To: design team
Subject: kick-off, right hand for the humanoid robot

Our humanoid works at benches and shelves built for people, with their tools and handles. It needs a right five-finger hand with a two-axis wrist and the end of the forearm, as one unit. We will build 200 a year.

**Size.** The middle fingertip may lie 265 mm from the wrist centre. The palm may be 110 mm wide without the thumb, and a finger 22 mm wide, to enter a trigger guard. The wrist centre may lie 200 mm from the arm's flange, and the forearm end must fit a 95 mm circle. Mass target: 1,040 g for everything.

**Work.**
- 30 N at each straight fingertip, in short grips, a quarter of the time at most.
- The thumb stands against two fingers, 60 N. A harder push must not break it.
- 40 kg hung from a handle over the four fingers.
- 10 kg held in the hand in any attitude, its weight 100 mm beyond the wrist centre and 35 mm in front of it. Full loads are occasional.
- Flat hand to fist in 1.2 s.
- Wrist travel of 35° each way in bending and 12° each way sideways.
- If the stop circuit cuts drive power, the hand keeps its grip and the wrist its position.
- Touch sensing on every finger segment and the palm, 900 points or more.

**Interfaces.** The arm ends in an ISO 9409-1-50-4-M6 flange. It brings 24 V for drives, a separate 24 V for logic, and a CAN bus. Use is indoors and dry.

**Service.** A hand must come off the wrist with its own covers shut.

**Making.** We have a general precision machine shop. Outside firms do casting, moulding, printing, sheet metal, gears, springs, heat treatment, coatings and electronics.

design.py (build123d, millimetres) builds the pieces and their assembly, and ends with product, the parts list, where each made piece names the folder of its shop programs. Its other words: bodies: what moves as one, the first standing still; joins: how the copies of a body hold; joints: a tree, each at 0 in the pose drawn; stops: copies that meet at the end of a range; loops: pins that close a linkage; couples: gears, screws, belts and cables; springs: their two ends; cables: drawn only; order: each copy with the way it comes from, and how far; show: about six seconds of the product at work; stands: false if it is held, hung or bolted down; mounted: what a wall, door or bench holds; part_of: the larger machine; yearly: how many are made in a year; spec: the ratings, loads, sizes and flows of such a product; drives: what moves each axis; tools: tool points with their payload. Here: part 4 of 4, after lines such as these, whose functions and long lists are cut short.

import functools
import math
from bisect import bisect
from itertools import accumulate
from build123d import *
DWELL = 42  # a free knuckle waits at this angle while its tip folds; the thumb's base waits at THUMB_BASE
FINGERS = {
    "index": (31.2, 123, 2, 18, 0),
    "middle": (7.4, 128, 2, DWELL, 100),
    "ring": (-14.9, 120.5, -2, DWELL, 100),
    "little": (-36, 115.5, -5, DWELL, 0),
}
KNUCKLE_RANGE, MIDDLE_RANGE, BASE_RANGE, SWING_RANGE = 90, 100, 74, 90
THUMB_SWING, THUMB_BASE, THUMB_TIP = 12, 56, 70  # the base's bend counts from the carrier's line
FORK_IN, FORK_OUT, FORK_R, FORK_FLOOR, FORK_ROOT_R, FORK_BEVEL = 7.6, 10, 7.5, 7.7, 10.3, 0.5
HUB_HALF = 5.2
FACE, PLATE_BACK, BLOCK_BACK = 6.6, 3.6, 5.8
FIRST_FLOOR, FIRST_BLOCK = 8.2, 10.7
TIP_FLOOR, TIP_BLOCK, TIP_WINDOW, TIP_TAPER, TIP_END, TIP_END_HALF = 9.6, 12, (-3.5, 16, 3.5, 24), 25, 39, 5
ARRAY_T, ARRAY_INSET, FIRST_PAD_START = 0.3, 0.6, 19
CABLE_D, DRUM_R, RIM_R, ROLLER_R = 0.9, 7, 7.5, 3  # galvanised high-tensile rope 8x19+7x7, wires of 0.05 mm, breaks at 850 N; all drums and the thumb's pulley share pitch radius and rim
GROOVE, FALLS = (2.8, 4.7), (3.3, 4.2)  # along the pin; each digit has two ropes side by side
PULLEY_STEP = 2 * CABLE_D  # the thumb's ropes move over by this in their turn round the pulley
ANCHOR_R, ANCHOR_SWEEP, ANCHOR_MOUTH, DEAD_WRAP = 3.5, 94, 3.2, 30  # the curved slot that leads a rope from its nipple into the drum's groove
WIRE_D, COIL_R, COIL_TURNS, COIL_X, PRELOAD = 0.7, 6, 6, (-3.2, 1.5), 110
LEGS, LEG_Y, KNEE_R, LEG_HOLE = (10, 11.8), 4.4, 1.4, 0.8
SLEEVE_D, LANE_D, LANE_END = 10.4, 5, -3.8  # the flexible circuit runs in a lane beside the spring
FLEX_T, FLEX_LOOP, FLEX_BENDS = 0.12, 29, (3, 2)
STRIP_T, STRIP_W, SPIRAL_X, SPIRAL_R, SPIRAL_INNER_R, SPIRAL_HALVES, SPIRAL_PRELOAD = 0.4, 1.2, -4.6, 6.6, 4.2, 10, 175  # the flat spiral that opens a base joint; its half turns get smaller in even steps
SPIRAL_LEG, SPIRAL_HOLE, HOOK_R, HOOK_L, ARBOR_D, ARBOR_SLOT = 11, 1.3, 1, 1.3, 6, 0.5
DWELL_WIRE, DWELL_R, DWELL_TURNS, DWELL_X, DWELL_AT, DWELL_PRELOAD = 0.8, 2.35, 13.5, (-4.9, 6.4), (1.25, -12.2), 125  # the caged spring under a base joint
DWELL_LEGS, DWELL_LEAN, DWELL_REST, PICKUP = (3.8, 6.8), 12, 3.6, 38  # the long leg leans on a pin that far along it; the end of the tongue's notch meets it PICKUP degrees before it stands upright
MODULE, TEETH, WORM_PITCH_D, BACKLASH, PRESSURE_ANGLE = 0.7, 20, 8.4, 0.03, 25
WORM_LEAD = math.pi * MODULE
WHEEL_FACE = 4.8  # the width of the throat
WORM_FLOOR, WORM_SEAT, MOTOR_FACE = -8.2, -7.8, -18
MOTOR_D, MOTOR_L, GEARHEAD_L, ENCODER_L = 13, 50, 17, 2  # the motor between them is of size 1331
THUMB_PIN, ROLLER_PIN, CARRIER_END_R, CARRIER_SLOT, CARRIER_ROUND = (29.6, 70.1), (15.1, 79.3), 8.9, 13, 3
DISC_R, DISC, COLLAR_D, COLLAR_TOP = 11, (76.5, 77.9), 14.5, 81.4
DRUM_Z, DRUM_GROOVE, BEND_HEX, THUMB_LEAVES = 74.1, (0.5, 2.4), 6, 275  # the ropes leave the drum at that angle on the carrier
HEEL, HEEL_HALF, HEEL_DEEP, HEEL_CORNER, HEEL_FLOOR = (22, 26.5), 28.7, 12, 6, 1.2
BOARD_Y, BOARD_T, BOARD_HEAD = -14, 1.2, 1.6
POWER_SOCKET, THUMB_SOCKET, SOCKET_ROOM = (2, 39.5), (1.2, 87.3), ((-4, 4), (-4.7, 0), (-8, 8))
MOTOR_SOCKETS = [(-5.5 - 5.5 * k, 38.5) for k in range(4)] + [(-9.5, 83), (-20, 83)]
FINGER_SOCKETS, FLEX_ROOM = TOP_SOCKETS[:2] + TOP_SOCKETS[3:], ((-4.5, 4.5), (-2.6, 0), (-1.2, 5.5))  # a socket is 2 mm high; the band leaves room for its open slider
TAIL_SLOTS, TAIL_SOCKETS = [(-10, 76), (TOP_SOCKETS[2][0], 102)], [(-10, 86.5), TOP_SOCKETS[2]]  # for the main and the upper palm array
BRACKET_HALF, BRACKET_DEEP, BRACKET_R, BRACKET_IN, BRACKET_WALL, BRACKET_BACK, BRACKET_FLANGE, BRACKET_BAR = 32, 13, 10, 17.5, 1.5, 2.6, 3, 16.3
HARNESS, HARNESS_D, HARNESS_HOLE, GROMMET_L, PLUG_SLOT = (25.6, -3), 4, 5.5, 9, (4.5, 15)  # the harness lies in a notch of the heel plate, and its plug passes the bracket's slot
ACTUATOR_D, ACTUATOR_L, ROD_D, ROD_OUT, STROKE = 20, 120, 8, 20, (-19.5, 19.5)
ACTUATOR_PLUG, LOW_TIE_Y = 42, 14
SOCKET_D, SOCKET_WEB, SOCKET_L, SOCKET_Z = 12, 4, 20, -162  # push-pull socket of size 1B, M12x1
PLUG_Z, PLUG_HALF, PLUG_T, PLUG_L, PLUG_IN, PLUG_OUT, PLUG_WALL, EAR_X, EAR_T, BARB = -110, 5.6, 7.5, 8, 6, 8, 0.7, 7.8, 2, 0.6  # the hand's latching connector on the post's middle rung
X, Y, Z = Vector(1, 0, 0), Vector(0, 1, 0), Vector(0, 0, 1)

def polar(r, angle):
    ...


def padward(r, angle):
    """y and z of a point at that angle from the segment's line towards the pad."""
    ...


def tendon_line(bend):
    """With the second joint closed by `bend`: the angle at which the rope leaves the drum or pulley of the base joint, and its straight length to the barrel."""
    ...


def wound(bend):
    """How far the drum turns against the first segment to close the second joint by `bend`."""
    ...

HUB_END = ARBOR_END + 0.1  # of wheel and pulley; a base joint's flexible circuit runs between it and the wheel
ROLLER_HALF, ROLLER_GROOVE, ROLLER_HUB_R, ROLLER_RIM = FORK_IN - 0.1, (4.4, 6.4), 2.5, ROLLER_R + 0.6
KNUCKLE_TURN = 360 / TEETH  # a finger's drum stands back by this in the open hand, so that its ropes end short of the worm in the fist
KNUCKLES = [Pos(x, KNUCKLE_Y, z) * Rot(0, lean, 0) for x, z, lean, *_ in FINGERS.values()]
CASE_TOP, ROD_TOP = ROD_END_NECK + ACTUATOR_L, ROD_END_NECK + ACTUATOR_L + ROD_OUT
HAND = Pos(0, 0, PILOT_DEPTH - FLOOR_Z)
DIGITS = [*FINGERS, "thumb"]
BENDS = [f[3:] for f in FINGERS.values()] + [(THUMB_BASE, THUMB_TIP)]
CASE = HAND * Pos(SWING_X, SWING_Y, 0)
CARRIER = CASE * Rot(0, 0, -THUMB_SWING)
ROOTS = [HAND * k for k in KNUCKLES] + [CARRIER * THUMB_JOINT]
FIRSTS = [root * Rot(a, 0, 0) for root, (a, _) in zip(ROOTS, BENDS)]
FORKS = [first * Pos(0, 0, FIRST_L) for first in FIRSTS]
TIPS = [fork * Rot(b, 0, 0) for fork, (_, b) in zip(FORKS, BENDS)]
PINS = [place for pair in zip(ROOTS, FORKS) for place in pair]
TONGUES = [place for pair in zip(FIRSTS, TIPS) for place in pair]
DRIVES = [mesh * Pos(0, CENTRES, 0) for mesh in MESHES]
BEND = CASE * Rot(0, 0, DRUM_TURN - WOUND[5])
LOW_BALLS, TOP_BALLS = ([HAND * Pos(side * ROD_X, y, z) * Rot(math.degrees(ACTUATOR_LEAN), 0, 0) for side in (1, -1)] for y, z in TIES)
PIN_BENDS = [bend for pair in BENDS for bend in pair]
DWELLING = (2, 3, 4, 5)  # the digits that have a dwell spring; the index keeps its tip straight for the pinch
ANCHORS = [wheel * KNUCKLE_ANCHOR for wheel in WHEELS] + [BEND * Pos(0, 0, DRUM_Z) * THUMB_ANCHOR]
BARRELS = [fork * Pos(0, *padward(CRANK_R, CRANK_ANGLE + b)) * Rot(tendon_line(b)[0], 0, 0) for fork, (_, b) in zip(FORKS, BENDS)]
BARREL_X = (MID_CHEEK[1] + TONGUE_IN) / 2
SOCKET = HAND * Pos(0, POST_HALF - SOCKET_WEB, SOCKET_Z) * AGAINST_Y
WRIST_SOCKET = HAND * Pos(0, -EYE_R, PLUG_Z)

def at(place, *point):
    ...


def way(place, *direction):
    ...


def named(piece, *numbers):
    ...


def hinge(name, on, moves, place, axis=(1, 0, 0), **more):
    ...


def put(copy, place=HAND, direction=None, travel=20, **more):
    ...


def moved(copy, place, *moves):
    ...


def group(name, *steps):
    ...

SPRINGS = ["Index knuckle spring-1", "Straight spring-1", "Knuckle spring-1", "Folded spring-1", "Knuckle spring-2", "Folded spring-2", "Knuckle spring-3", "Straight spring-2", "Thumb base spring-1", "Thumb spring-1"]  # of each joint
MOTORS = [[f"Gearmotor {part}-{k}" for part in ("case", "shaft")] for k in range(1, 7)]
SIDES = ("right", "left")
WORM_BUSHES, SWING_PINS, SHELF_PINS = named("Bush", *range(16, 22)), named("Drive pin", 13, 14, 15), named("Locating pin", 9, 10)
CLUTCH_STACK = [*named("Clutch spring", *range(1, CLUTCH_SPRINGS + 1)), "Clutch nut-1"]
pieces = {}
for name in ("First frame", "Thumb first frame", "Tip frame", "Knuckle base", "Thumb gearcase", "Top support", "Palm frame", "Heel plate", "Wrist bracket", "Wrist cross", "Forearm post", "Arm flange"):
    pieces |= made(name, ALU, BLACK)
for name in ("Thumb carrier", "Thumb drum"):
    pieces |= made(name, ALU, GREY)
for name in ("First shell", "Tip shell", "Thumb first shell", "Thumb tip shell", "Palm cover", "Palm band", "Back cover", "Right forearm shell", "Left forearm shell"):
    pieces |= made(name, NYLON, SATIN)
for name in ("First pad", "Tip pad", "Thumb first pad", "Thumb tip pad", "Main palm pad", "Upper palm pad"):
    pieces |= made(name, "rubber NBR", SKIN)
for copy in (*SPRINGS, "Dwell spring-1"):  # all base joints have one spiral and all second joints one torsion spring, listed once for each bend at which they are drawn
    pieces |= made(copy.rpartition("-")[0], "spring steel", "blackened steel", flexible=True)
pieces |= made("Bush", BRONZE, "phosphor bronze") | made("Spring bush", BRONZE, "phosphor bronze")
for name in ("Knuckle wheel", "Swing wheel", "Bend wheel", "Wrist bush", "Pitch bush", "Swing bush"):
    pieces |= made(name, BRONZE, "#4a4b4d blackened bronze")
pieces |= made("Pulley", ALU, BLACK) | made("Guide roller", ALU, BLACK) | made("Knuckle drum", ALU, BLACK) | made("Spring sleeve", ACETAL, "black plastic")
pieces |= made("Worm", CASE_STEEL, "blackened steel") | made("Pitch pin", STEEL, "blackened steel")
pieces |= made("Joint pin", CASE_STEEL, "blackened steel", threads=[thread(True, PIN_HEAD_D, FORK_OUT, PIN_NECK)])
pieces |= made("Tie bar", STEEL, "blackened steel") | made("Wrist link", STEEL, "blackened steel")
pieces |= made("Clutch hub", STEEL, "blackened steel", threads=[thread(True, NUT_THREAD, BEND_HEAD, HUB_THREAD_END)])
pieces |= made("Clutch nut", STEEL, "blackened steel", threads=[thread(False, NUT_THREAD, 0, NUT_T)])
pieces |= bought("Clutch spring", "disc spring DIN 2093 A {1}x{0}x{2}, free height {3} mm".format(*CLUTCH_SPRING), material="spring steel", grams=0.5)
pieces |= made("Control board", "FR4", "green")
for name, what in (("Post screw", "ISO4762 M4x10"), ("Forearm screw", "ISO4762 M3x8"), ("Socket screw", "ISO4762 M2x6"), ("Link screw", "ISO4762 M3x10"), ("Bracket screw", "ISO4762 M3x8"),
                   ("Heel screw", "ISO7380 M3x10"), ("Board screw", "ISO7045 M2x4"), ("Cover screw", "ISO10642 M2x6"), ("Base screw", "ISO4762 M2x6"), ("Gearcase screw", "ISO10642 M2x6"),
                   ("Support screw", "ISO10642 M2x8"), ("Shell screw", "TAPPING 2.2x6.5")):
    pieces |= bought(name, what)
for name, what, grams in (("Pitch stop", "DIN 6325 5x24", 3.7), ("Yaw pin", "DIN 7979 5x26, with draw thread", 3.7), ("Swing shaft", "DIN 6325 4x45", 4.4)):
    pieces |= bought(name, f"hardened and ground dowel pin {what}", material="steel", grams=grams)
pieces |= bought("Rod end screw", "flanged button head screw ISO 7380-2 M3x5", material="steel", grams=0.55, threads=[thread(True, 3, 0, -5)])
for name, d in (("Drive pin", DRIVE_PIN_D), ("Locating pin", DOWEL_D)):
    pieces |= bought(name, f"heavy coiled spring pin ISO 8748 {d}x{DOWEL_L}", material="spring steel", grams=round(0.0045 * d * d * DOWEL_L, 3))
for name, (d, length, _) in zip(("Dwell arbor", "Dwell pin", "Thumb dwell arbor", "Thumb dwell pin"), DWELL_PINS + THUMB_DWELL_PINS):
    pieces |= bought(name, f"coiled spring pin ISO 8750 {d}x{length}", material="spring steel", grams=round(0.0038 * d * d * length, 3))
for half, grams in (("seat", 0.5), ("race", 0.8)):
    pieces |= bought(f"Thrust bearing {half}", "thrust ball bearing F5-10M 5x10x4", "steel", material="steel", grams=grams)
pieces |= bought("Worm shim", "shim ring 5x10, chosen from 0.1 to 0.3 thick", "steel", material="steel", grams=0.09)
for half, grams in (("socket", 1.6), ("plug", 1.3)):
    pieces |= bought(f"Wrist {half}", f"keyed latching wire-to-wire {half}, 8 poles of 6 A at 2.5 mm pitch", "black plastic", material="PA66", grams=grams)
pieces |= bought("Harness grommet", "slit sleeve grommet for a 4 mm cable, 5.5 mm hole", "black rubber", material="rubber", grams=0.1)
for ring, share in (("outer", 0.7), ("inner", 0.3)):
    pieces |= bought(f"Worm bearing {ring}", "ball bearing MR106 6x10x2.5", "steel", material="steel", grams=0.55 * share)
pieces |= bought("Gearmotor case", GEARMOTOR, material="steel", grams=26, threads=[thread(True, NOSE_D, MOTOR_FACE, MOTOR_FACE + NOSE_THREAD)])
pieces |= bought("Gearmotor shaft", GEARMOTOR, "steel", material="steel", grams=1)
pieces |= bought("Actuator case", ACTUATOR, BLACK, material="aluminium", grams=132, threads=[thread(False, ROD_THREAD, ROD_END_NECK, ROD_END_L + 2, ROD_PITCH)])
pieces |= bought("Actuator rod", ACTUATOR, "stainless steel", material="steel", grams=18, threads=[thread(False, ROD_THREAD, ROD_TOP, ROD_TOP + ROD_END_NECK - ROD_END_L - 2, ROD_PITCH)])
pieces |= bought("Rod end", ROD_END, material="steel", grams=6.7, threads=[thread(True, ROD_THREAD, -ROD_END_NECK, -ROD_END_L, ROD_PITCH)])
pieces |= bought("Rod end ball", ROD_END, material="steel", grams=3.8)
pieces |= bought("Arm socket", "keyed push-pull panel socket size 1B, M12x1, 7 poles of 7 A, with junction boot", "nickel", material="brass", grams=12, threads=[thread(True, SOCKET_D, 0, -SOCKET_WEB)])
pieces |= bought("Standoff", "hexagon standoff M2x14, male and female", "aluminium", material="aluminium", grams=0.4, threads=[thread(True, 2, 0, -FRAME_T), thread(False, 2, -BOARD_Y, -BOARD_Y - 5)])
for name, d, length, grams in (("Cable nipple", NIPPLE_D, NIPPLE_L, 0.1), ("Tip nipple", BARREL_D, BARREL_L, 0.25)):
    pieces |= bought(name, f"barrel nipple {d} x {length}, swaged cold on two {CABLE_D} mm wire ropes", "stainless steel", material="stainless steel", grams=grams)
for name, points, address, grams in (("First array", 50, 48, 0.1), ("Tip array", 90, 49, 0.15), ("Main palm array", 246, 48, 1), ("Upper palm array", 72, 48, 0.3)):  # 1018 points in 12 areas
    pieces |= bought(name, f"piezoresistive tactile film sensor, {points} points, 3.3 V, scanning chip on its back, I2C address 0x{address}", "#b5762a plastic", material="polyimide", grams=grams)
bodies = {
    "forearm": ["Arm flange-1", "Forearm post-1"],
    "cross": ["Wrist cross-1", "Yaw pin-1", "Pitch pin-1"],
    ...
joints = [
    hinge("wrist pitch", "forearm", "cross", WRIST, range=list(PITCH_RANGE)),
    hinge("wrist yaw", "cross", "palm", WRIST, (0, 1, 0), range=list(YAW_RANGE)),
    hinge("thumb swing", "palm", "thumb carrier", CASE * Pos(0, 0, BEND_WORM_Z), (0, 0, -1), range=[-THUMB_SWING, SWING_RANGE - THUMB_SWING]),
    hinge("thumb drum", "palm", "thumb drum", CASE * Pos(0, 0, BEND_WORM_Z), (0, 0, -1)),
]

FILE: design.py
# Every thread in metal goes in with medium thread locker; gears, pins and bushes are greased. Arrays and pads are stuck on with transfer tape and peel off for renewal.
joins = [
    ["Tie bar-1", "Forearm post-1", "press"], ["Tie bar-2", "Wrist link-1", "press"], ["Yaw pin-1", "Wrist cross-1", "press"], ["Harness grommet-1", "Heel plate-1", "press"],
    ["Swing shaft-1", "Thumb carrier-1", "press"], *([pin, seat, "press"] for pin in SWING_PINS for seat in ("Swing wheel-1", "Thumb carrier-1")), ["Wrist plug-1", "Wrist socket-1", "snap"],
    ["Swing bush-1", "Thumb gearcase-1", "press"], ["Swing bush-2", "Top support-1", "press"], ["Pitch stop-1", "Forearm post-1", "press"],
    *([f"Locating pin-{2 * k + n}", holder, "press"] for k, holder in enumerate(("Arm flange-1", "Wrist link-1", "Heel plate-1", "Heel plate-1")) for n in (1, 2)),
    *([pin, seat, "press"] for pin in SHELF_PINS for seat in ("Thumb gearcase-1", "Top support-1")),
    ["Main palm array-1", "Palm cover-1", "glue"], ["Main palm pad-1", "Main palm array-1", "glue"], ["Upper palm array-1", "Palm band-1", "glue"], ["Upper palm pad-1", "Upper palm array-1", "glue"],
]
stops = [{"joint": joint["name"], "at": end, "between": pair} for joint, pair in zip(joints, (["Wrist link-1", "Pitch stop-1"], ["Wrist link-1", "Wrist cross-1"], ["Thumb carrier-1", "Thumb gearcase-1"])) for end in joint["range"]]
loops, couples, springs, drives = [], [], [], []

# Wrist: both actuators push for pitch, one against the other for yaw, with 700 N (850 peak) on arms of 19.5 and 21.5 mm.
# The payload asks 11 N m, and of one actuator 643 N at most: with both axes on their stops and the forearm rolled to its worst. So the two ratings hold together.
# The actuators' brakes close when the drive rail is cut. Both axes end on metal, and the bracket clears the forearm's mouth in every corner.
for k, side in enumerate(SIDES, 1):
    bodies[f"{side} actuator"] = [f"Actuator case-{k}", f"Rod end-{k}"]
    bodies[f"{side} rod"] = [f"Actuator rod-{k}", f"Rod end-{k + 2}"]
    joints += [{"name": f"{side} foot", "type": "ball", "on": "forearm", "moves": f"{side} actuator", "at": at(LOW_BALLS[k - 1]), "axis": way(LOW_BALLS[k - 1], 0, 0, 1)},
               {"name": f"{side} stroke", "type": "slide", "on": f"{side} actuator", "moves": f"{side} rod", "at": at(LOW_BALLS[k - 1], 0, 0, CASE_TOP), "axis": way(LOW_BALLS[k - 1], 0, 0, 1), "range": list(STROKE)}]
    loops.append({"between": [f"{side} rod", "palm"], "type": "ball", "at": at(TOP_BALLS[k - 1]), "axis": [1, 0, 0]})
    joins += [[f"Pitch bush-{k}", "Forearm post-1", "press"], [f"Wrist bush-{k}", "Wrist link-1", "press"]]
drives += [{"joint": "wrist pitch", "by": ["Actuator case-1", "Actuator rod-1"], "with": "wrist yaw", "rated": 11.2, "peak": 13.4, "speed": 65, "brake": True},
           {"joint": "wrist yaw", "by": ["Actuator case-2", "Actuator rod-2"], "with": "wrist pitch", "rated": 11.7, "peak": 14, "speed": 65, "brake": True}]

# Worm drives: 4 mN m (7.2 at the bridges' 1 A) x 62 x 0.75 x 20 x 0.41 = 1.5 N m (2.7) at the wheel, or 214 N (386) in the cable; 32000 rpm / 1240 = 155 deg/s.
# 30 N on the straight fingertip takes 2.6 N m, given for a second at peak current. The 4.8 deg lead locks, so grip and hook load are then held without current, and the thumb stands against them.
# A hardened, polished worm runs in grease in the throat of a hard-drawn bronze wheel, on 1.4 contact lines of 5.1 mm: 535 MPa (720), where such bronze bears 830 for a short life, and 930 at rest under the hook load.
# An even share of that load puts 650 N on each finger's wheel: 400 MPa at the root if one tooth bore it all, over a rim of 1.9 mm. Twice the share would double both. The thrust goes through bearing and shim into the gearmotor's nose.
# The digits' springs keep teeth and thrust bearing loaded one way, so they have no lost motion; the swing has 0.7 deg.
# Each drive homes at a quarter of its current: the empty digits by closing on their stops, the swing on its stop. The counts are saved whenever a motor stops.
WHEEL_JOINTS = [f"{finger} wheel" for finger in FINGERS] + ["thumb swing", "thumb drum"]
for k, (name, wheel) in enumerate(zip([*FINGERS, "swing", "bend"], [*named("Knuckle wheel", 1, 2, 3, 4), "Swing wheel-1", "Bend wheel-1"]), 1):
    housing = f"Knuckle base-{k}" if k < 5 else "Thumb gearcase-1"
    bodies[f"{name} worm"] = [f"Worm-{k}", MOTORS[k - 1][1], f"Worm bearing inner-{k}", f"Thrust bearing race-{k}"]
    joints.append(hinge(f"{name} worm", "palm", f"{name} worm", DRIVES[k - 1], (0, 0, 1)))
    couples.append({"follows": f"{name} worm", "drive": WHEEL_JOINTS[k - 1], "ratio": -TEETH, "between": [f"Worm-{k}", wheel]})
    joins.append([WORM_BUSHES[k - 1], housing, "press"])
    joint = f"{name} knuckle" if k < 5 else "thumb swing" if k == 5 else "thumb base"
    drives.append({"joint": joint, "by": MOTORS[k - 1], "rated": 1.5, "peak": 2.7, "speed": 155, **({"with": "thumb swing"} if k == 6 else {})})


def skin_of(k, segment):
    """Shell and pad of a digit's first or tip segment."""
    return [f"{segment} {part}-{k}" if k < 5 else f"Thumb {segment.lower()} {part}-1" for part in ("shell", "pad")]


def frame_of(k, segment):
    """Frame, right bush and left bush of a digit's first or tip segment."""
    if segment == "Tip":
        return [f"Tip frame-{k}", *named("Bush", 3 * k - 1, 3 * k)]
    return [f"First frame-{k}" if k < 5 else "Thumb first frame-1", f"Bush-{3 * k - 2}", f"Spring bush-{k}"]


def dwell_of(k):
    """A digit's dwell spring and the two pins that cage it."""
    return [f"Dwell spring-{k - 1}", *(f"Dwell {pin}-{k - 1}" if k < 5 else f"Thumb dwell {pin}-1" for pin in ("arbor", "pin"))]


# Digits: a cable of two ropes comes with both nipples, and hooks into drum and tip from the side. Nothing else ties the drum to the digit, so the motor takes up any error of length and all stretch at each homing.
# It pulls on 7 mm at the base joint and on 2.3 mm at the straight second joint. That ratio, 0.33, is below the 37 / 83 of a force on the tip's pad, so a pinch presses the tip on its stop and nothing buckles.
# In free air the base joint leads against its spiral, up to the dwell spring at 3.8 N of cable at most. The tip then folds, at 6 to 9.7 N, on an arm that grows to 4.8 mm; the base joint leaves the dwell at 18 N, and the tip stays within 2 deg of its stop from there on.
# A stop bears on 4 mm2 at 5.7 mm from the pin: 120 MPa at peak current in the fist, 200 at the hook load's tension, 65 in a second joint.
# The controller reads the thumb's pad and keeps the fingers to 60 N on it. A harder push from outside slips the clutch in the bend wheel, with or without power: the drum pays out and the thumb gives way towards its open stops.
# The thumb homes again after such a push, and at each start.
for k, (digit, (a, b)) in enumerate(zip(DIGITS, BENDS), 1):
    root, first, tip = "palm" if k < 5 else "thumb carrier", f"{digit} first", f"{digit} tip"
    holder, base_joint, end_joint = (f"Knuckle base-{k}", f"{digit} knuckle", f"{digit} middle joint") if k < 5 else ("Thumb carrier-1", "thumb base", "thumb tip joint")
    first_copy, tip_copy = frame_of(k, "First")[0], f"Tip frame-{k}"
    bodies[root] += [f"Joint pin-{2 * k - 1}", SPRINGS[2 * k - 2]]
    bodies[first] = [*frame_of(k, "First"), f"First array-{k}", f"Shell screw-{2 * k - 1}", *skin_of(k, "First"), f"Joint pin-{2 * k}", f"Spring sleeve-{k}", SPRINGS[2 * k - 1]]
    bodies[tip] = [*frame_of(k, "Tip"), f"Tip array-{k}", f"Shell screw-{2 * k}", *skin_of(k, "Tip"), f"Tip nipple-{k}"]
    joints += [hinge(base_joint, root, first, ROOTS[k - 1], range=[-a, (KNUCKLE_RANGE if k < 5 else BASE_RANGE) - a]), hinge(end_joint, first, tip, FORKS[k - 1], range=[-b, MIDDLE_RANGE - b])]
    stops += [{"joint": joint["name"], "at": end, "between": pair} for joint, pair in zip(joints[-2:], ([first_copy, holder], [tip_copy, first_copy])) for end in joint["range"]]
    springs += [{"copy": SPRINGS[2 * k - 2], "from": [root, at(ROOTS[k - 1], SPIRAL_X, SPIRAL_R, -SPIRAL_LEG)], "to": [first, at(FIRSTS[k - 1], SPIRAL_X, HOOK_L - ARBOR_D / 2, 0)]},
                {"copy": SPRINGS[2 * k - 1], "from": [first, at(FORKS[k - 1], COIL_X[0], LEG_Y, -LEGS[0])], "to": [tip, at(TIPS[k - 1], COIL_X[1], LEG_Y, LEGS[1])]}]
    for segment in ("First", "Tip"):
        frame, *bushes = frame_of(k, segment)
        joins += [*([bush, frame, "press"] for bush in bushes), [f"{segment} array-{k}", frame, "glue"], [skin_of(k, segment)[1], frame, "glue"]]
    if k in DWELLING:
        spring, *pins = dwell_of(k)
        bodies[root] += [spring, *pins]
        joins += [[pin, holder, "press"] for pin in pins]
        short, long = (Vector(DWELL_AT) + Vector(side * DWELL_R, length).rotate(Axis.Z, lean) for side, length, lean in zip((1, -1), DWELL_LEGS, (0, DWELL_LEAN)))
        springs.append({"copy": spring, "from": [root, at(ROOTS[k - 1], DWELL_X[0], short.X, short.Y)], "to": [first, at(ROOTS[k - 1], DWELL_X[1], long.X, long.Y)]})  # short of the dwell its leg rests on the pin
    if k < 5:
        wheel, drum, pins = f"Knuckle wheel-{k}", f"Knuckle drum-{k}", named("Drive pin", 3 * k - 2, 3 * k - 1, 3 * k)
        bodies[f"{digit} wheel"] = [wheel, drum, *pins, f"Cable nipple-{k}"]
        joins += [[drum, wheel, "press"], *([pin, seat, "press"] for pin in pins for seat in (wheel, drum))]
        joints.append(hinge(f"{digit} wheel", "palm", f"{digit} wheel", ROOTS[k - 1]))
        couples.append({"follows": f"{digit} wheel", "drive": base_joint, "ratio": 1, "cable": True})
couples.append({"follows": "thumb drum", "drive": "thumb base", "ratio": 1, "cable": True})


def via(body, place, point, direction):
    return [body, at(place, *point), way(place, *direction)]


def wrap(body, place, x, angle, r=DRUM_R):
    """A point of a cable that runs round a joint's axis; angle: from the segment's line towards the pad."""
    return via(body, place, (x, *padward(r, angle)), (0, *polar(1, angle)))


def steps_between(a, b):
    count = math.ceil(abs(b - a) / 45)
    return [a + (b - a) * n / count for n in range(count + 1)]


def tendon(k, x):
    """One rope, from the drum's nipple to the tip's; x: its place along the joint's pin."""
    first, (a, b), aside = f"{DIGITS[k]} first", BENDS[k], x - sum(FALLS) / 2
    drum, leaves, z = f"{DIGITS[k]} wheel" if k < 4 else "thumb drum", tendon_line(b)[0], HUB_HALF - x
    points = [via(drum, ANCHORS[k], (*polar(ANCHOR_R, t), -z), (*polar(1, t - 90), 0)) for t in steps_between(ANCHOR_SWEEP, 0)]
    if k < 4:
        turns = steps_between(tendon_line(0)[0] + DEAD_WRAP - KNUCKLE_TURN + wound(b), leaves)[1:]
        points += [wrap(drum if t != turns[-1] else first, FIRSTS[k], x, t) for t in turns]
    else:  # under the roller, and once round the pulley
        turns = steps_between(THUMB_LEAVES - DEAD_WRAP - a - wound(b), THUMB_LEAVES)[1:]
        points += [via(drum if t != turns[-1] else "thumb carrier", CARRIER, (*polar(DRUM_R, t), DRUM_Z + z), (*polar(1, t + 90), 0)) for t in turns]
        points.append(via("thumb carrier", CARRIER, (ROLLER_PIN[0], -sum(ROLLER_GROOVE) / 2 - aside, ROLLER_PIN[1] - ROLLER_R), (1, 0.09, 0.04)))
        turns = steps_between(93, a + leaves - 360)
        points += [wrap("thumb carrier" if n < 4 else first, ROOTS[4], x - PULLEY_STEP * n / (len(turns) - 1), t) for n, t in enumerate(turns)]
    return {"d": CABLE_D, "finish": "zinc steel", "through": [*points, via(f"{DIGITS[k]} tip", BARRELS[k], (BARREL_X + aside, 0, 0), BACK)]}


def routed(body, place, radius, *corners):
    """The points of a lead that runs straight from corner to corner and bends round each."""
    spots = [Vector(c) for c in corners]
    runs = [(b - a).normalized() for a, b in zip(spots, spots[1:])]
    points = [(spots[0], runs[0])]
    for spot, a, b in zip(spots[1:], runs, runs[1:]):
        reach = max(radius * math.tan(math.radians(a.get_angle(b)) / 2), 0.5)
        middle = [(spot + (b - a).normalized() * (math.hypot(radius, reach) - radius), a + b)] if a.get_angle(b) > 40 else []
        points += [(spot - a * reach, a), *middle, (spot + b * reach, b)]
    return [via(body, place, p, d) for p, d in [*points, (spots[-1], runs[-1])]]


def lead(d, *through, finish="black rubber"):
    return {"d": d, "finish": finish, "through": list(through)}


def motor_lead(k):
    """Each has a spare loop, so that it is plugged with the board held 40 mm off its standoffs."""
    (u, v, w), (x, z) = (HAND.inverse() * DRIVES[k] * Pos(0, 0, MOTOR_FACE - MOTOR_L)).position, MOTOR_SOCKETS[k]
    if k < 4:
        rises, y, passes = [(18, 12.5, 42.5), (-10.5, 14.3, 43), (-22.7, 14.3, 45.5), (-20, 12.5, 42.5)][k]
        corners = [(u, v, w - 2), (u, y, 40), (u, y, 30), (rises, y, 30), (rises, y, passes), *([(rises, -3, passes), (x, -3, z)] if k == 0 else [(rises, 2, passes), (x, -6, z)])]
    else:
        side, top = [(-41.3, 94), (-43.3, 96)][k - 4]
        corners = [(side, v, w + u - side), (side, v, top), (x + 10.2, v, top), (x + 10.2, -3.5, top - 10.5), (x, -3.5, z)]
    return lead(1.6, *routed("palm", HAND, 4.9, (u, v, w), *corners, (x, BOARD_Y + 0.5, z)))


def flex_loop(n, x, lower, upper, floors):
    """The strip passes behind the joint's pin in a loop of constant length, which rolls between radii of 6.2 and 4.7 mm. floors: where it leaves tongue and fork."""
    bend, y, (r1, r0) = PIN_BENDS[n], -FACE - ARRAY_T / 2, FLEX_BENDS
    start, end = Vector(y + r1, floors[0] - r1).rotate(Axis.Z, bend), Vector(y + r0, r0 - floors[1])
    columns = [Vector(*polar(1, bend), 1), Vector(-1, 0, 1), Vector(*polar(1, bend - 90), math.radians(180 + bend)) - Y]  # the two legs and the radius close the gap, and make up the length
    _, leg, r = ((end - start + Z * FLEX_LOOP).dot(columns[i - 2].cross(columns[i - 1])) / columns[0].dot(columns[1].cross(columns[2])) for i in range(3))
    centre, turns = PINS[n] * Pos(0, end.X + leg, end.Y + r), steps_between(bend, -180)
    return [via(upper, TONGUES[n], (x, y, floors[0]), DOWN), via(upper, TONGUES[n], (x, y + r1, floors[0] - r1), BACK), *(wrap(upper if t > bend / 2 - 90 else lower, centre, x, t, r) for t in turns),
            via(lower, PINS[n], (x, end.X, end.Y), FRONT), via(lower, PINS[n], (x, y, -floors[1]), DOWN)]


def touch_leads(k, edge):
    """A digit's flexible circuit: from the tip's array to the first segment's, and on to the board."""
    x, y = (LANE_END - HUB_HALF) / 2 + edge, -FACE - ARRAY_T / 2
    root, first, tip = "palm" if k < 4 else "thumb carrier", f"{DIGITS[k]} first", f"{DIGITS[k]} tip"
    upper = [via(tip, TIPS[k], (x, y, TIP_BLOCK), DOWN), *flex_loop(2 * k + 1, x, first, tip, (TIP_FLOOR, FORK_FLOOR)), via(first, FORKS[k], (x, y, -FORK_FLOOR - ARRAY_INSET), DOWN)]
    x = (HUB_END - WHEEL_FACE / 2) / 2 + edge
    lower = [via(first, FIRSTS[k], (x, y, FIRST_PAD_START), DOWN), *flex_loop(2 * k, x, root, first, (FIRST_FLOOR, -WORM_FLOOR))]
    if k < 4:
        start, (u, z) = tuple((KNUCKLES[k] * Pos(x, y, WORM_FLOOR - 1)).position), FINGER_SOCKETS[k]
        lower += routed("palm", HAND, 1.5, start, (*start[:2], 103), (u + edge, TOP_Y + 3, 102.5), (u + edge, TOP_Y, 99.5), (u + edge, TOP_Y, z + 2))
    else:
        u, z = THUMB_SOCKET[0], THUMB_SOCKET[1] + edge
        lower += [via(root, CARRIER, (ROLLER_PIN[0], -x, ROLLER_PIN[1] - ROLLER_R), LEFT),
                  via(root, CARRIER, (DISC_R + 0.5, -x, ROLLER_PIN[1]), UP), via(root, CARRIER, (COLLAR_D / 2, -x, FLEX_Z), LEFT), via(root, CARRIER, (0, 6, FLEX_Z + edge), LEFT),
                  via("palm", CASE, (-9, -3, FLEX_Z + edge), (-1, -0.3, 0.2)), via("palm", HAND, (u + 8, TOP_Y, z), LEFT), via("palm", HAND, (u + 2, TOP_Y, z), LEFT)]
    return [lead(FLEX_T, *points, finish="black plastic") for points in (upper, lower)]


def palm_tail(k, edge):
    """50 mm long: it is plugged with its cover held off, and folds away as the cover goes on."""
    x, z, socket = TAIL_SLOTS[k][0] + edge, TAIL_SLOTS[k][1] - 2, TAIL_SOCKETS[k][1]
    corners = [[(-21.4, z), (-18.5, z), (-18.5, 55), (-17, 55), (-17, 75), (TOP_Y, 78), (TOP_Y, socket + 1)],
               [(-20.4, z), (-18, z), (-15, z + 1.5), (-9.5, z + 1.5), (-9.5, 86), (-13, 86), (-13, z), (TOP_Y, z), (TOP_Y, socket + 2)]][k]
    return lead(FLEX_T, *routed("palm", HAND, (0.7, 1.4)[k], *((x, *corner) for corner in corners)), finish="#b5762a plastic")


UP, DOWN, BACK, FRONT, RIGHT, LEFT = (0, 0, 1), (0, 0, -1), (0, 1, 0), (0, -1, 0), (1, 0, 0), (-1, 0, 0)
FLEX_Z, TOP_Y = 83.1, BOARD_Y - BOARD_T - 1
arm_lead = lead(HARNESS_D, via("forearm", SOCKET, (0, 2, SOCKET_L), UP), via("forearm", HAND, (0, -26, SOCKET_Z + 14.5), UP), via("forearm", WRIST_SOCKET, (0, -PLUG_T / 2, -PLUG_L), UP))
harness = lead(HARNESS_D, via("forearm", WRIST_SOCKET, (0, -PLUG_T / 2, PLUG_L + PLUG_OUT), UP), via("forearm", HAND, (23, -16, -58), (0.3, 0, 1)),
               via("forearm", HAND, (HARNESS[0], -5, -24), UP), via("palm", HAND, (*HARNESS, 2), UP),
               *routed("palm", HAND, 12.1, (*HARNESS, HEEL[0] - BRACKET_FLANGE), (*HARNESS, POWER_SOCKET[1]), (13.5, TOP_Y - 1.1, POWER_SOCKET[1]), (POWER_SOCKET[0] + 3, TOP_Y - 1.1, POWER_SOCKET[1])))
actuator_leads = [lead(2.5, via("forearm", SOCKET, (s * 2, -2, SOCKET_L), UP), via("forearm", HAND, (s * 13, -24, SOCKET_Z + 6), (s, 0, 1)), via(f"{side} actuator", low, (0, -26, ACTUATOR_PLUG - 4), (0, 1, 0.7)),
                       via(f"{side} actuator", low, (0, -ACTUATOR_D / 2 - 3, ACTUATOR_PLUG), BACK)) for s, side, low in zip((1, -1), SIDES, LOW_BALLS)]

# Rails, all from the robot's arm through the 7-pole socket in the post, which is plugged through the forearm's back window:
#   drive 24 V, 10 A peak on two poles each way (hand 6 A, fused on the board; wrist actuators 2 A each). The robot's stop button cuts this rail; the worms hold the grip and the brakes the wrist.
#   logic 24 V, 0.15 A, stays on; the board's step-down converter U8 makes 3.3 V, 0.5 A of it for processor, encoders and arrays. CAN bus to board and actuators.
# Arm lead and hand harness, each 4 wires of AWG 24 and 3 of AWG 28 in one jacket. The first runs from the arm socket to the wrist socket, in the forearm's front window.
#   The second stays with the hand: wrist plug, slot in the bracket, notch in the heel plate, J1. So a hand comes off with its covers shut.
# Gearmotors of index, middle, ring, little finger, thumb swing and thumb bend: bridges U1 to U6 (1 A limit, current fed back), encoders on the processor's timer inputs; one 6-wire lead each to J2 to J7.
# Tactile arrays: one I2C branch of the switch U10 for each socket. One flexible circuit a digit, tip array to first array to J8 to J12; the palm arrays' tails to J13 and J14.
# Wrist actuators, with their own drivers, brake outputs and position sensors: one plugged lead each from the socket, drive rail and CAN.
cables = [*(tendon(k, x) for k in range(5) for x in FALLS), arm_lead, harness, *actuator_leads, *map(motor_lead, range(6))]
for edge in (-0.4, 0.4):
    cables += [*(c for k in range(5) for c in touch_leads(k, edge)), palm_tail(0, edge), palm_tail(1, edge)]


def skin_steps(k, segment):
    """Shell, screw, array and pad; a tip's array and pad slide on from its end."""
    n, place, side = (2 * k - 1, FIRSTS[k - 1], FRONT) if segment == "First" else (2 * k, TIPS[k - 1], UP)
    shell, pad = skin_of(k, segment)
    return [put(shell, place, BACK), put(f"Shell screw-{n}", place, FRONT, 10), moved(f"{segment} array-{k}", place, FRONT, Vector(side) * 40), put(pad, place, side, 45)]


def digit_steps(k):
    """Each joint in turn: wheel, pulley or sleeve, the segment with its spring, and the pin. The cable hooks into drum and tip before each goes into its fork."""
    root, first, fork, tip, digit = ROOTS[k - 1], FIRSTS[k - 1], FORKS[k - 1], TIPS[k - 1], DIGITS[k - 1]
    if k < 5:
        hub = [group(f"{digit} hub", put(f"Knuckle wheel-{k}"), *(put(copy, root, RIGHT) for copy in (f"Knuckle drum-{k}", named("Drive pin", 3 * k - 2, 3 * k - 1, 3 * k), f"Cable nipple-{k}"))),
               moved(f"@{digit} hub", root, (0, -3, 0), (0, -20, 20))]
    else:
        hub = [put("Pulley-1", root, UP, 30)]
    frame, right, left = frame_of(k, "First")
    base_joint = [group(f"{digit} first segment", put(frame), put(right, first, RIGHT), *(moved(copy, first, (4, 0, 0), (0, 0, -25)) for copy in (left, SPRINGS[2 * k - 2])), *skin_steps(k, "First")),
                  put(f"@{digit} first segment", root, UP, 30), put(f"Joint pin-{2 * k - 1}", root, RIGHT if k < 5 else LEFT, 25)]
    frame, right, left = frame_of(k, "Tip")
    second_joint = [group(f"{digit} sleeve", put(f"Spring sleeve-{k}"), put(SPRINGS[2 * k - 1], fork, LEFT)), put(f"@{digit} sleeve", fork, UP, 30),
                    group(f"{digit} tip segment", put(frame), put(right, tip, RIGHT), put(left, tip, LEFT), put(f"Tip nipple-{k}", tip, RIGHT)),
                    put(f"@{digit} tip segment", fork * Rot(min(BENDS[k - 1][1], 90), 0, 0), UP, 30), put(f"Joint pin-{2 * k}", fork, RIGHT, 25)]
    return [*hub, *base_joint, *second_joint, *skin_steps(k, "Tip")]

def dwell_steps(k):
    """The spring is held wound while its arbor goes in; its long leg is pressed back while the second pin goes in."""
    spring, *pins = dwell_of(k)
    return [put(spring, ROOTS[k - 1], FRONT, 30), *(put(pin, ROOTS[k - 1], RIGHT if k < 5 else LEFT, 25) for pin in pins)] if k in DWELLING else []


def drive_steps(k):
    """The worm screws into mesh with its bearings, and the shim is chosen by their depth. The gearmotor's shaft turns itself into the socket; then the nose is screwed home."""
    place = DRIVES[k - 1]
    return [group(f"worm {k}", put(f"Worm-{k}"), put([f"Worm bearing inner-{k}", f"Worm bearing outer-{k}"], place, DOWN), put([f"Thrust bearing race-{k}", f"Thrust bearing seat-{k}"], place, DOWN)),
            put(f"@worm {k}", place, DOWN, 28, lead=WORM_LEAD, at=at(place)), put(f"Worm shim-{k}", place, DOWN), put(MOTORS[k - 1], place, DOWN)]


thumb = group(
    "thumb root", put("Thumb gearcase-1"), put(WORM_BUSHES[4:], CASE, LEFT, 30), put("Swing bush-1", CASE, UP, 10),
    group("thumb", put("Thumb carrier-1"), *dwell_steps(5), put(SWING_PINS, CARRIER, DOWN), put("Swing wheel-1", CARRIER, DOWN),
          group("drum", put("Thumb drum-1"), put("Cable nipple-5", BEND, DOWN), put("Bend wheel-1", BEND, DOWN), put("Clutch hub-1", BEND, DOWN, 25), *(put(copy, BEND, UP) for copy in CLUTCH_STACK)),
          put("@drum", CARRIER, LEFT, 30),  # its greased cone has been run in, and the nut set on a torque gauge to slip at 6 N m, with thread locker
          put("Swing shaft-1", CARRIER, UP, 50), put("Guide roller-1", CARRIER, (1, 0, 1)), put("Joint pin-11", CARRIER, BACK, 25), *digit_steps(5)),
    moved("@thumb", CASE, (0, 0, 3.5), (0, -40, 0)), put(SHELF_PINS, CASE, UP),
    group("support", put("Top support-1"), put("Swing bush-2", CASE, DOWN)), put("@support", CASE, UP), put(named("Support screw", 1, 2), CASE, UP), *drive_steps(5), *drive_steps(6))
fingers = [step for k, finger in enumerate(FINGERS, 1) for step in (
    group(finger, put(f"Knuckle base-{k}"), put(WORM_BUSHES[k - 1], ROOTS[k - 1], DOWN, 40), *dwell_steps(k), *digit_steps(k), *drive_steps(k)),
    put(f"@{finger}", ROOTS[k - 1], UP, 100), put(named("Base screw", 2 * k - 1, 2 * k), HAND, FRONT))]
hand = group(
    "hand", put("Heel plate-1"), put(named("Locating pin", 5, 6), HAND, UP), put(named("Locating pin", 7, 8), HAND, DOWN), put("Palm frame-1", HAND, UP), put(named("Heel screw", 1, 2, 3, 4), HAND, DOWN),
    thumb, put("@thumb root", HAND, FRONT, 40), put(named("Gearcase screw", 1, 2, 3), HAND, BACK), *fingers,
    put(named("Standoff", 1, 2, 3, 4), HAND, FRONT), put("Control board-1", HAND, FRONT), put(named("Board screw", 1, 2, 3, 4), HAND, FRONT),
    group("wrist", put("Wrist link-1"), put("Tie bar-2", HAND, RIGHT, 30), moved("Wrist bush-1", HAND, (0, -6, 0), (0, 0, -20)), moved("Wrist bush-2", HAND, (0, 6, 0), (0, 0, -20)),
          put(named("Locating pin", 3, 4), HAND, UP), put("Wrist bracket-1", HAND, UP), put(named("Link screw", 1, 3), HAND, UP), put("Link screw-2", HAND, UP)),
    put("@wrist", HAND, DOWN), put(named("Bracket screw", 1, 2, 3, 4), HAND, DOWN),
    put("Harness grommet-1", HAND, DOWN, 35),  # the harness's flat plug has gone up through the bracket's slot into J1; the slit grommet closes round the cable behind it
    *(step for cover, pad in (("cover", "Main"), ("band", "Upper")) for step in (
        group(cover, put(f"Palm {cover}-1"), put(f"{pad} palm array-1", HAND, FRONT), put(f"{pad} palm pad-1", HAND, FRONT)), put(f"@{cover}", HAND, FRONT, 40))),
    put("Back cover-1", HAND, BACK, 40), put(named("Cover screw", 1, 3, 5), HAND, RIGHT), put(named("Cover screw", 2, 4, 6), HAND, LEFT))
actuators = [step for k, outward in ((1, RIGHT), (2, LEFT)) for step in (
    group(f"actuator {k}", put([f"Actuator case-{k}", f"Actuator rod-{k}"]), put([f"Rod end-{k}", f"Rod end ball-{k}"], HAND, DOWN), put([f"Rod end-{k + 2}", f"Rod end ball-{k + 2}"], HAND, UP)),
    put(f"@actuator {k}", HAND, outward, 30), put(named("Rod end screw", k, k + 2), HAND, outward))]
order = [
    put("Arm flange-1"), put(named("Locating pin", 1, 2), HAND, UP),
    group("post", put("Forearm post-1"), put(["Tie bar-1", "Pitch stop-1"], HAND, RIGHT, 40), moved("Pitch bush-1", HAND, (-6, 0, 0), (0, 0, 20)), moved("Pitch bush-2", HAND, (6, 0, 0), (0, 0, 20)),
          put("Wrist cross-1", HAND, UP), put("Pitch pin-1", HAND, RIGHT, 30), put(["Arm socket-1", "Wrist socket-1"], HAND, FRONT, 30), put(named("Socket screw", 1, 2), HAND, FRONT)),
    put("@post", HAND, UP), put(named("Post screw", 1, 2, 3, 4), HAND, DOWN), hand, put("@hand", HAND, UP, 30), put("Yaw pin-1", HAND, FRONT, 30), put("Wrist plug-1", HAND, UP, 10), *actuators,
    put("Right forearm shell-1", HAND, RIGHT, 40), put(named("Forearm screw", 1, 2), HAND, RIGHT, 40), put("Left forearm shell-1", HAND, LEFT, 40), put(named("Forearm screw", 3, 4), HAND, LEFT, 40),
]


def grasp(knuckles, middles, swing, base, tip, pitch=0, yaw=0):
    move = {"wrist pitch": pitch, "wrist yaw": yaw, "thumb swing": swing - THUMB_SWING, "thumb base": base - THUMB_BASE, "thumb tip joint": tip - THUMB_TIP}
    for finger, a, b, (a0, b0) in zip(FINGERS, knuckles, middles, BENDS):
        move |= {f"{finger} knuckle": a - a0, f"{finger} middle joint": b - b0}
    return move


GRIP = (0, -35, 85)  # the middle of what the hand holds
product = {
    "name": "Five-finger cable-driven robot hand with wrist",
    "yearly": 200,
    "pieces": pieces,
    "bodies": bodies,
    "joins": joins,
    "joints": joints,
    "loops": loops,
    "couples": couples,
    "stops": stops,
    "springs": springs,
    "drives": drives,
    "cables": cables,
    "order": order,
    "tools": [{"on": "Palm frame-1", "at": at(HAND, *GRIP), "payload_kg": 10}],
    "show": [
        {"move": grasp((10, DWELL, DWELL, 30), 4 * [0], THUMB_SWING, THUMB_BASE, 0, -10), "seconds": 0.6},
        {"move": grasp(4 * [0], 4 * [0], 0, 0, 0, -20), "seconds": 0.7},
        {"move": grasp((72, 10, 5, 0), 4 * [0], 86, THUMB_BASE, 0, 0, 12), "seconds": 1.4},
        {"move": grasp(4 * [DWELL], 4 * [0], 5, THUMB_BASE, 0, 10, -12), "seconds": 0.9},
        {"move": grasp((KNUCKLE_RANGE, *3 * [DWELL]), (0, *3 * [MIDDLE_RANGE]), 5, THUMB_BASE, 30, 10), "seconds": 0.7},
        {"move": grasp(4 * [KNUCKLE_RANGE], (80, *3 * [MIDDLE_RANGE]), 5, THUMB_BASE, 45, 35), "seconds": 0.9},
        {"move": grasp((KNUCKLE_RANGE, *3 * [DWELL]), (0, *3 * [MIDDLE_RANGE]), THUMB_SWING, THUMB_BASE, 45, 15), "seconds": 0.6},
        {"move": grasp(*zip(*BENDS[:4]), THUMB_SWING, THUMB_BASE, THUMB_TIP), "seconds": 0.7},
    ],
    "stands": False,
    "mounted": ["Arm flange-1"],
    "part_of": "humanoid robot arm",
    "spec": {
        "grams": 500 + 540,
        "volts": 24,
        "mates": [["Arm flange-1", "PCD 50"]],
        "loads": [{"on": "Tip frame-1", "newtons": 30, "way": way(TIPS[0], 0, 1, 0), "at": at(TIPS[0], 0, -FACE, TIP_END - 2)},  # one finger's grip
                  {"on": "First frame-2", "newtons": 98, "way": way(FIRSTS[1], *UP), "at": at(FORKS[1])},  # a finger's share of the 40 kg hook load, along the first segment
                  {"on": "First frame-2", "newtons": 98, "way": way(FIRSTS[1], *BACK), "at": at(FORKS[1])},  # and across it, where cable and teeth hold it
                  {"joint": "middle wheel", "newton_metres": 4.5},
                  {"on": "Tip frame-5", "newtons": 60, "way": way(TIPS[4], *BACK), "at": at(TIPS[4], 0, -FACE, TIP_END - 2)},  # two fingers against the thumb
                  {"on": "Palm cover-1", "newtons": 120, "way": list(BACK), "at": at(HAND, -16, -21.5, 64)},  # four fingers press a thing on the palm
                  {"on": "Palm band-1", "newtons": 120, "way": list(BACK), "at": at(HAND, 0, -19, 106)},
                  *({"on": "Palm frame-1", "newtons": 98, "way": list(side), "at": at(HAND, *GRIP)} for side in (BACK, RIGHT))],  # the arm's payload on the level hand
    },
}
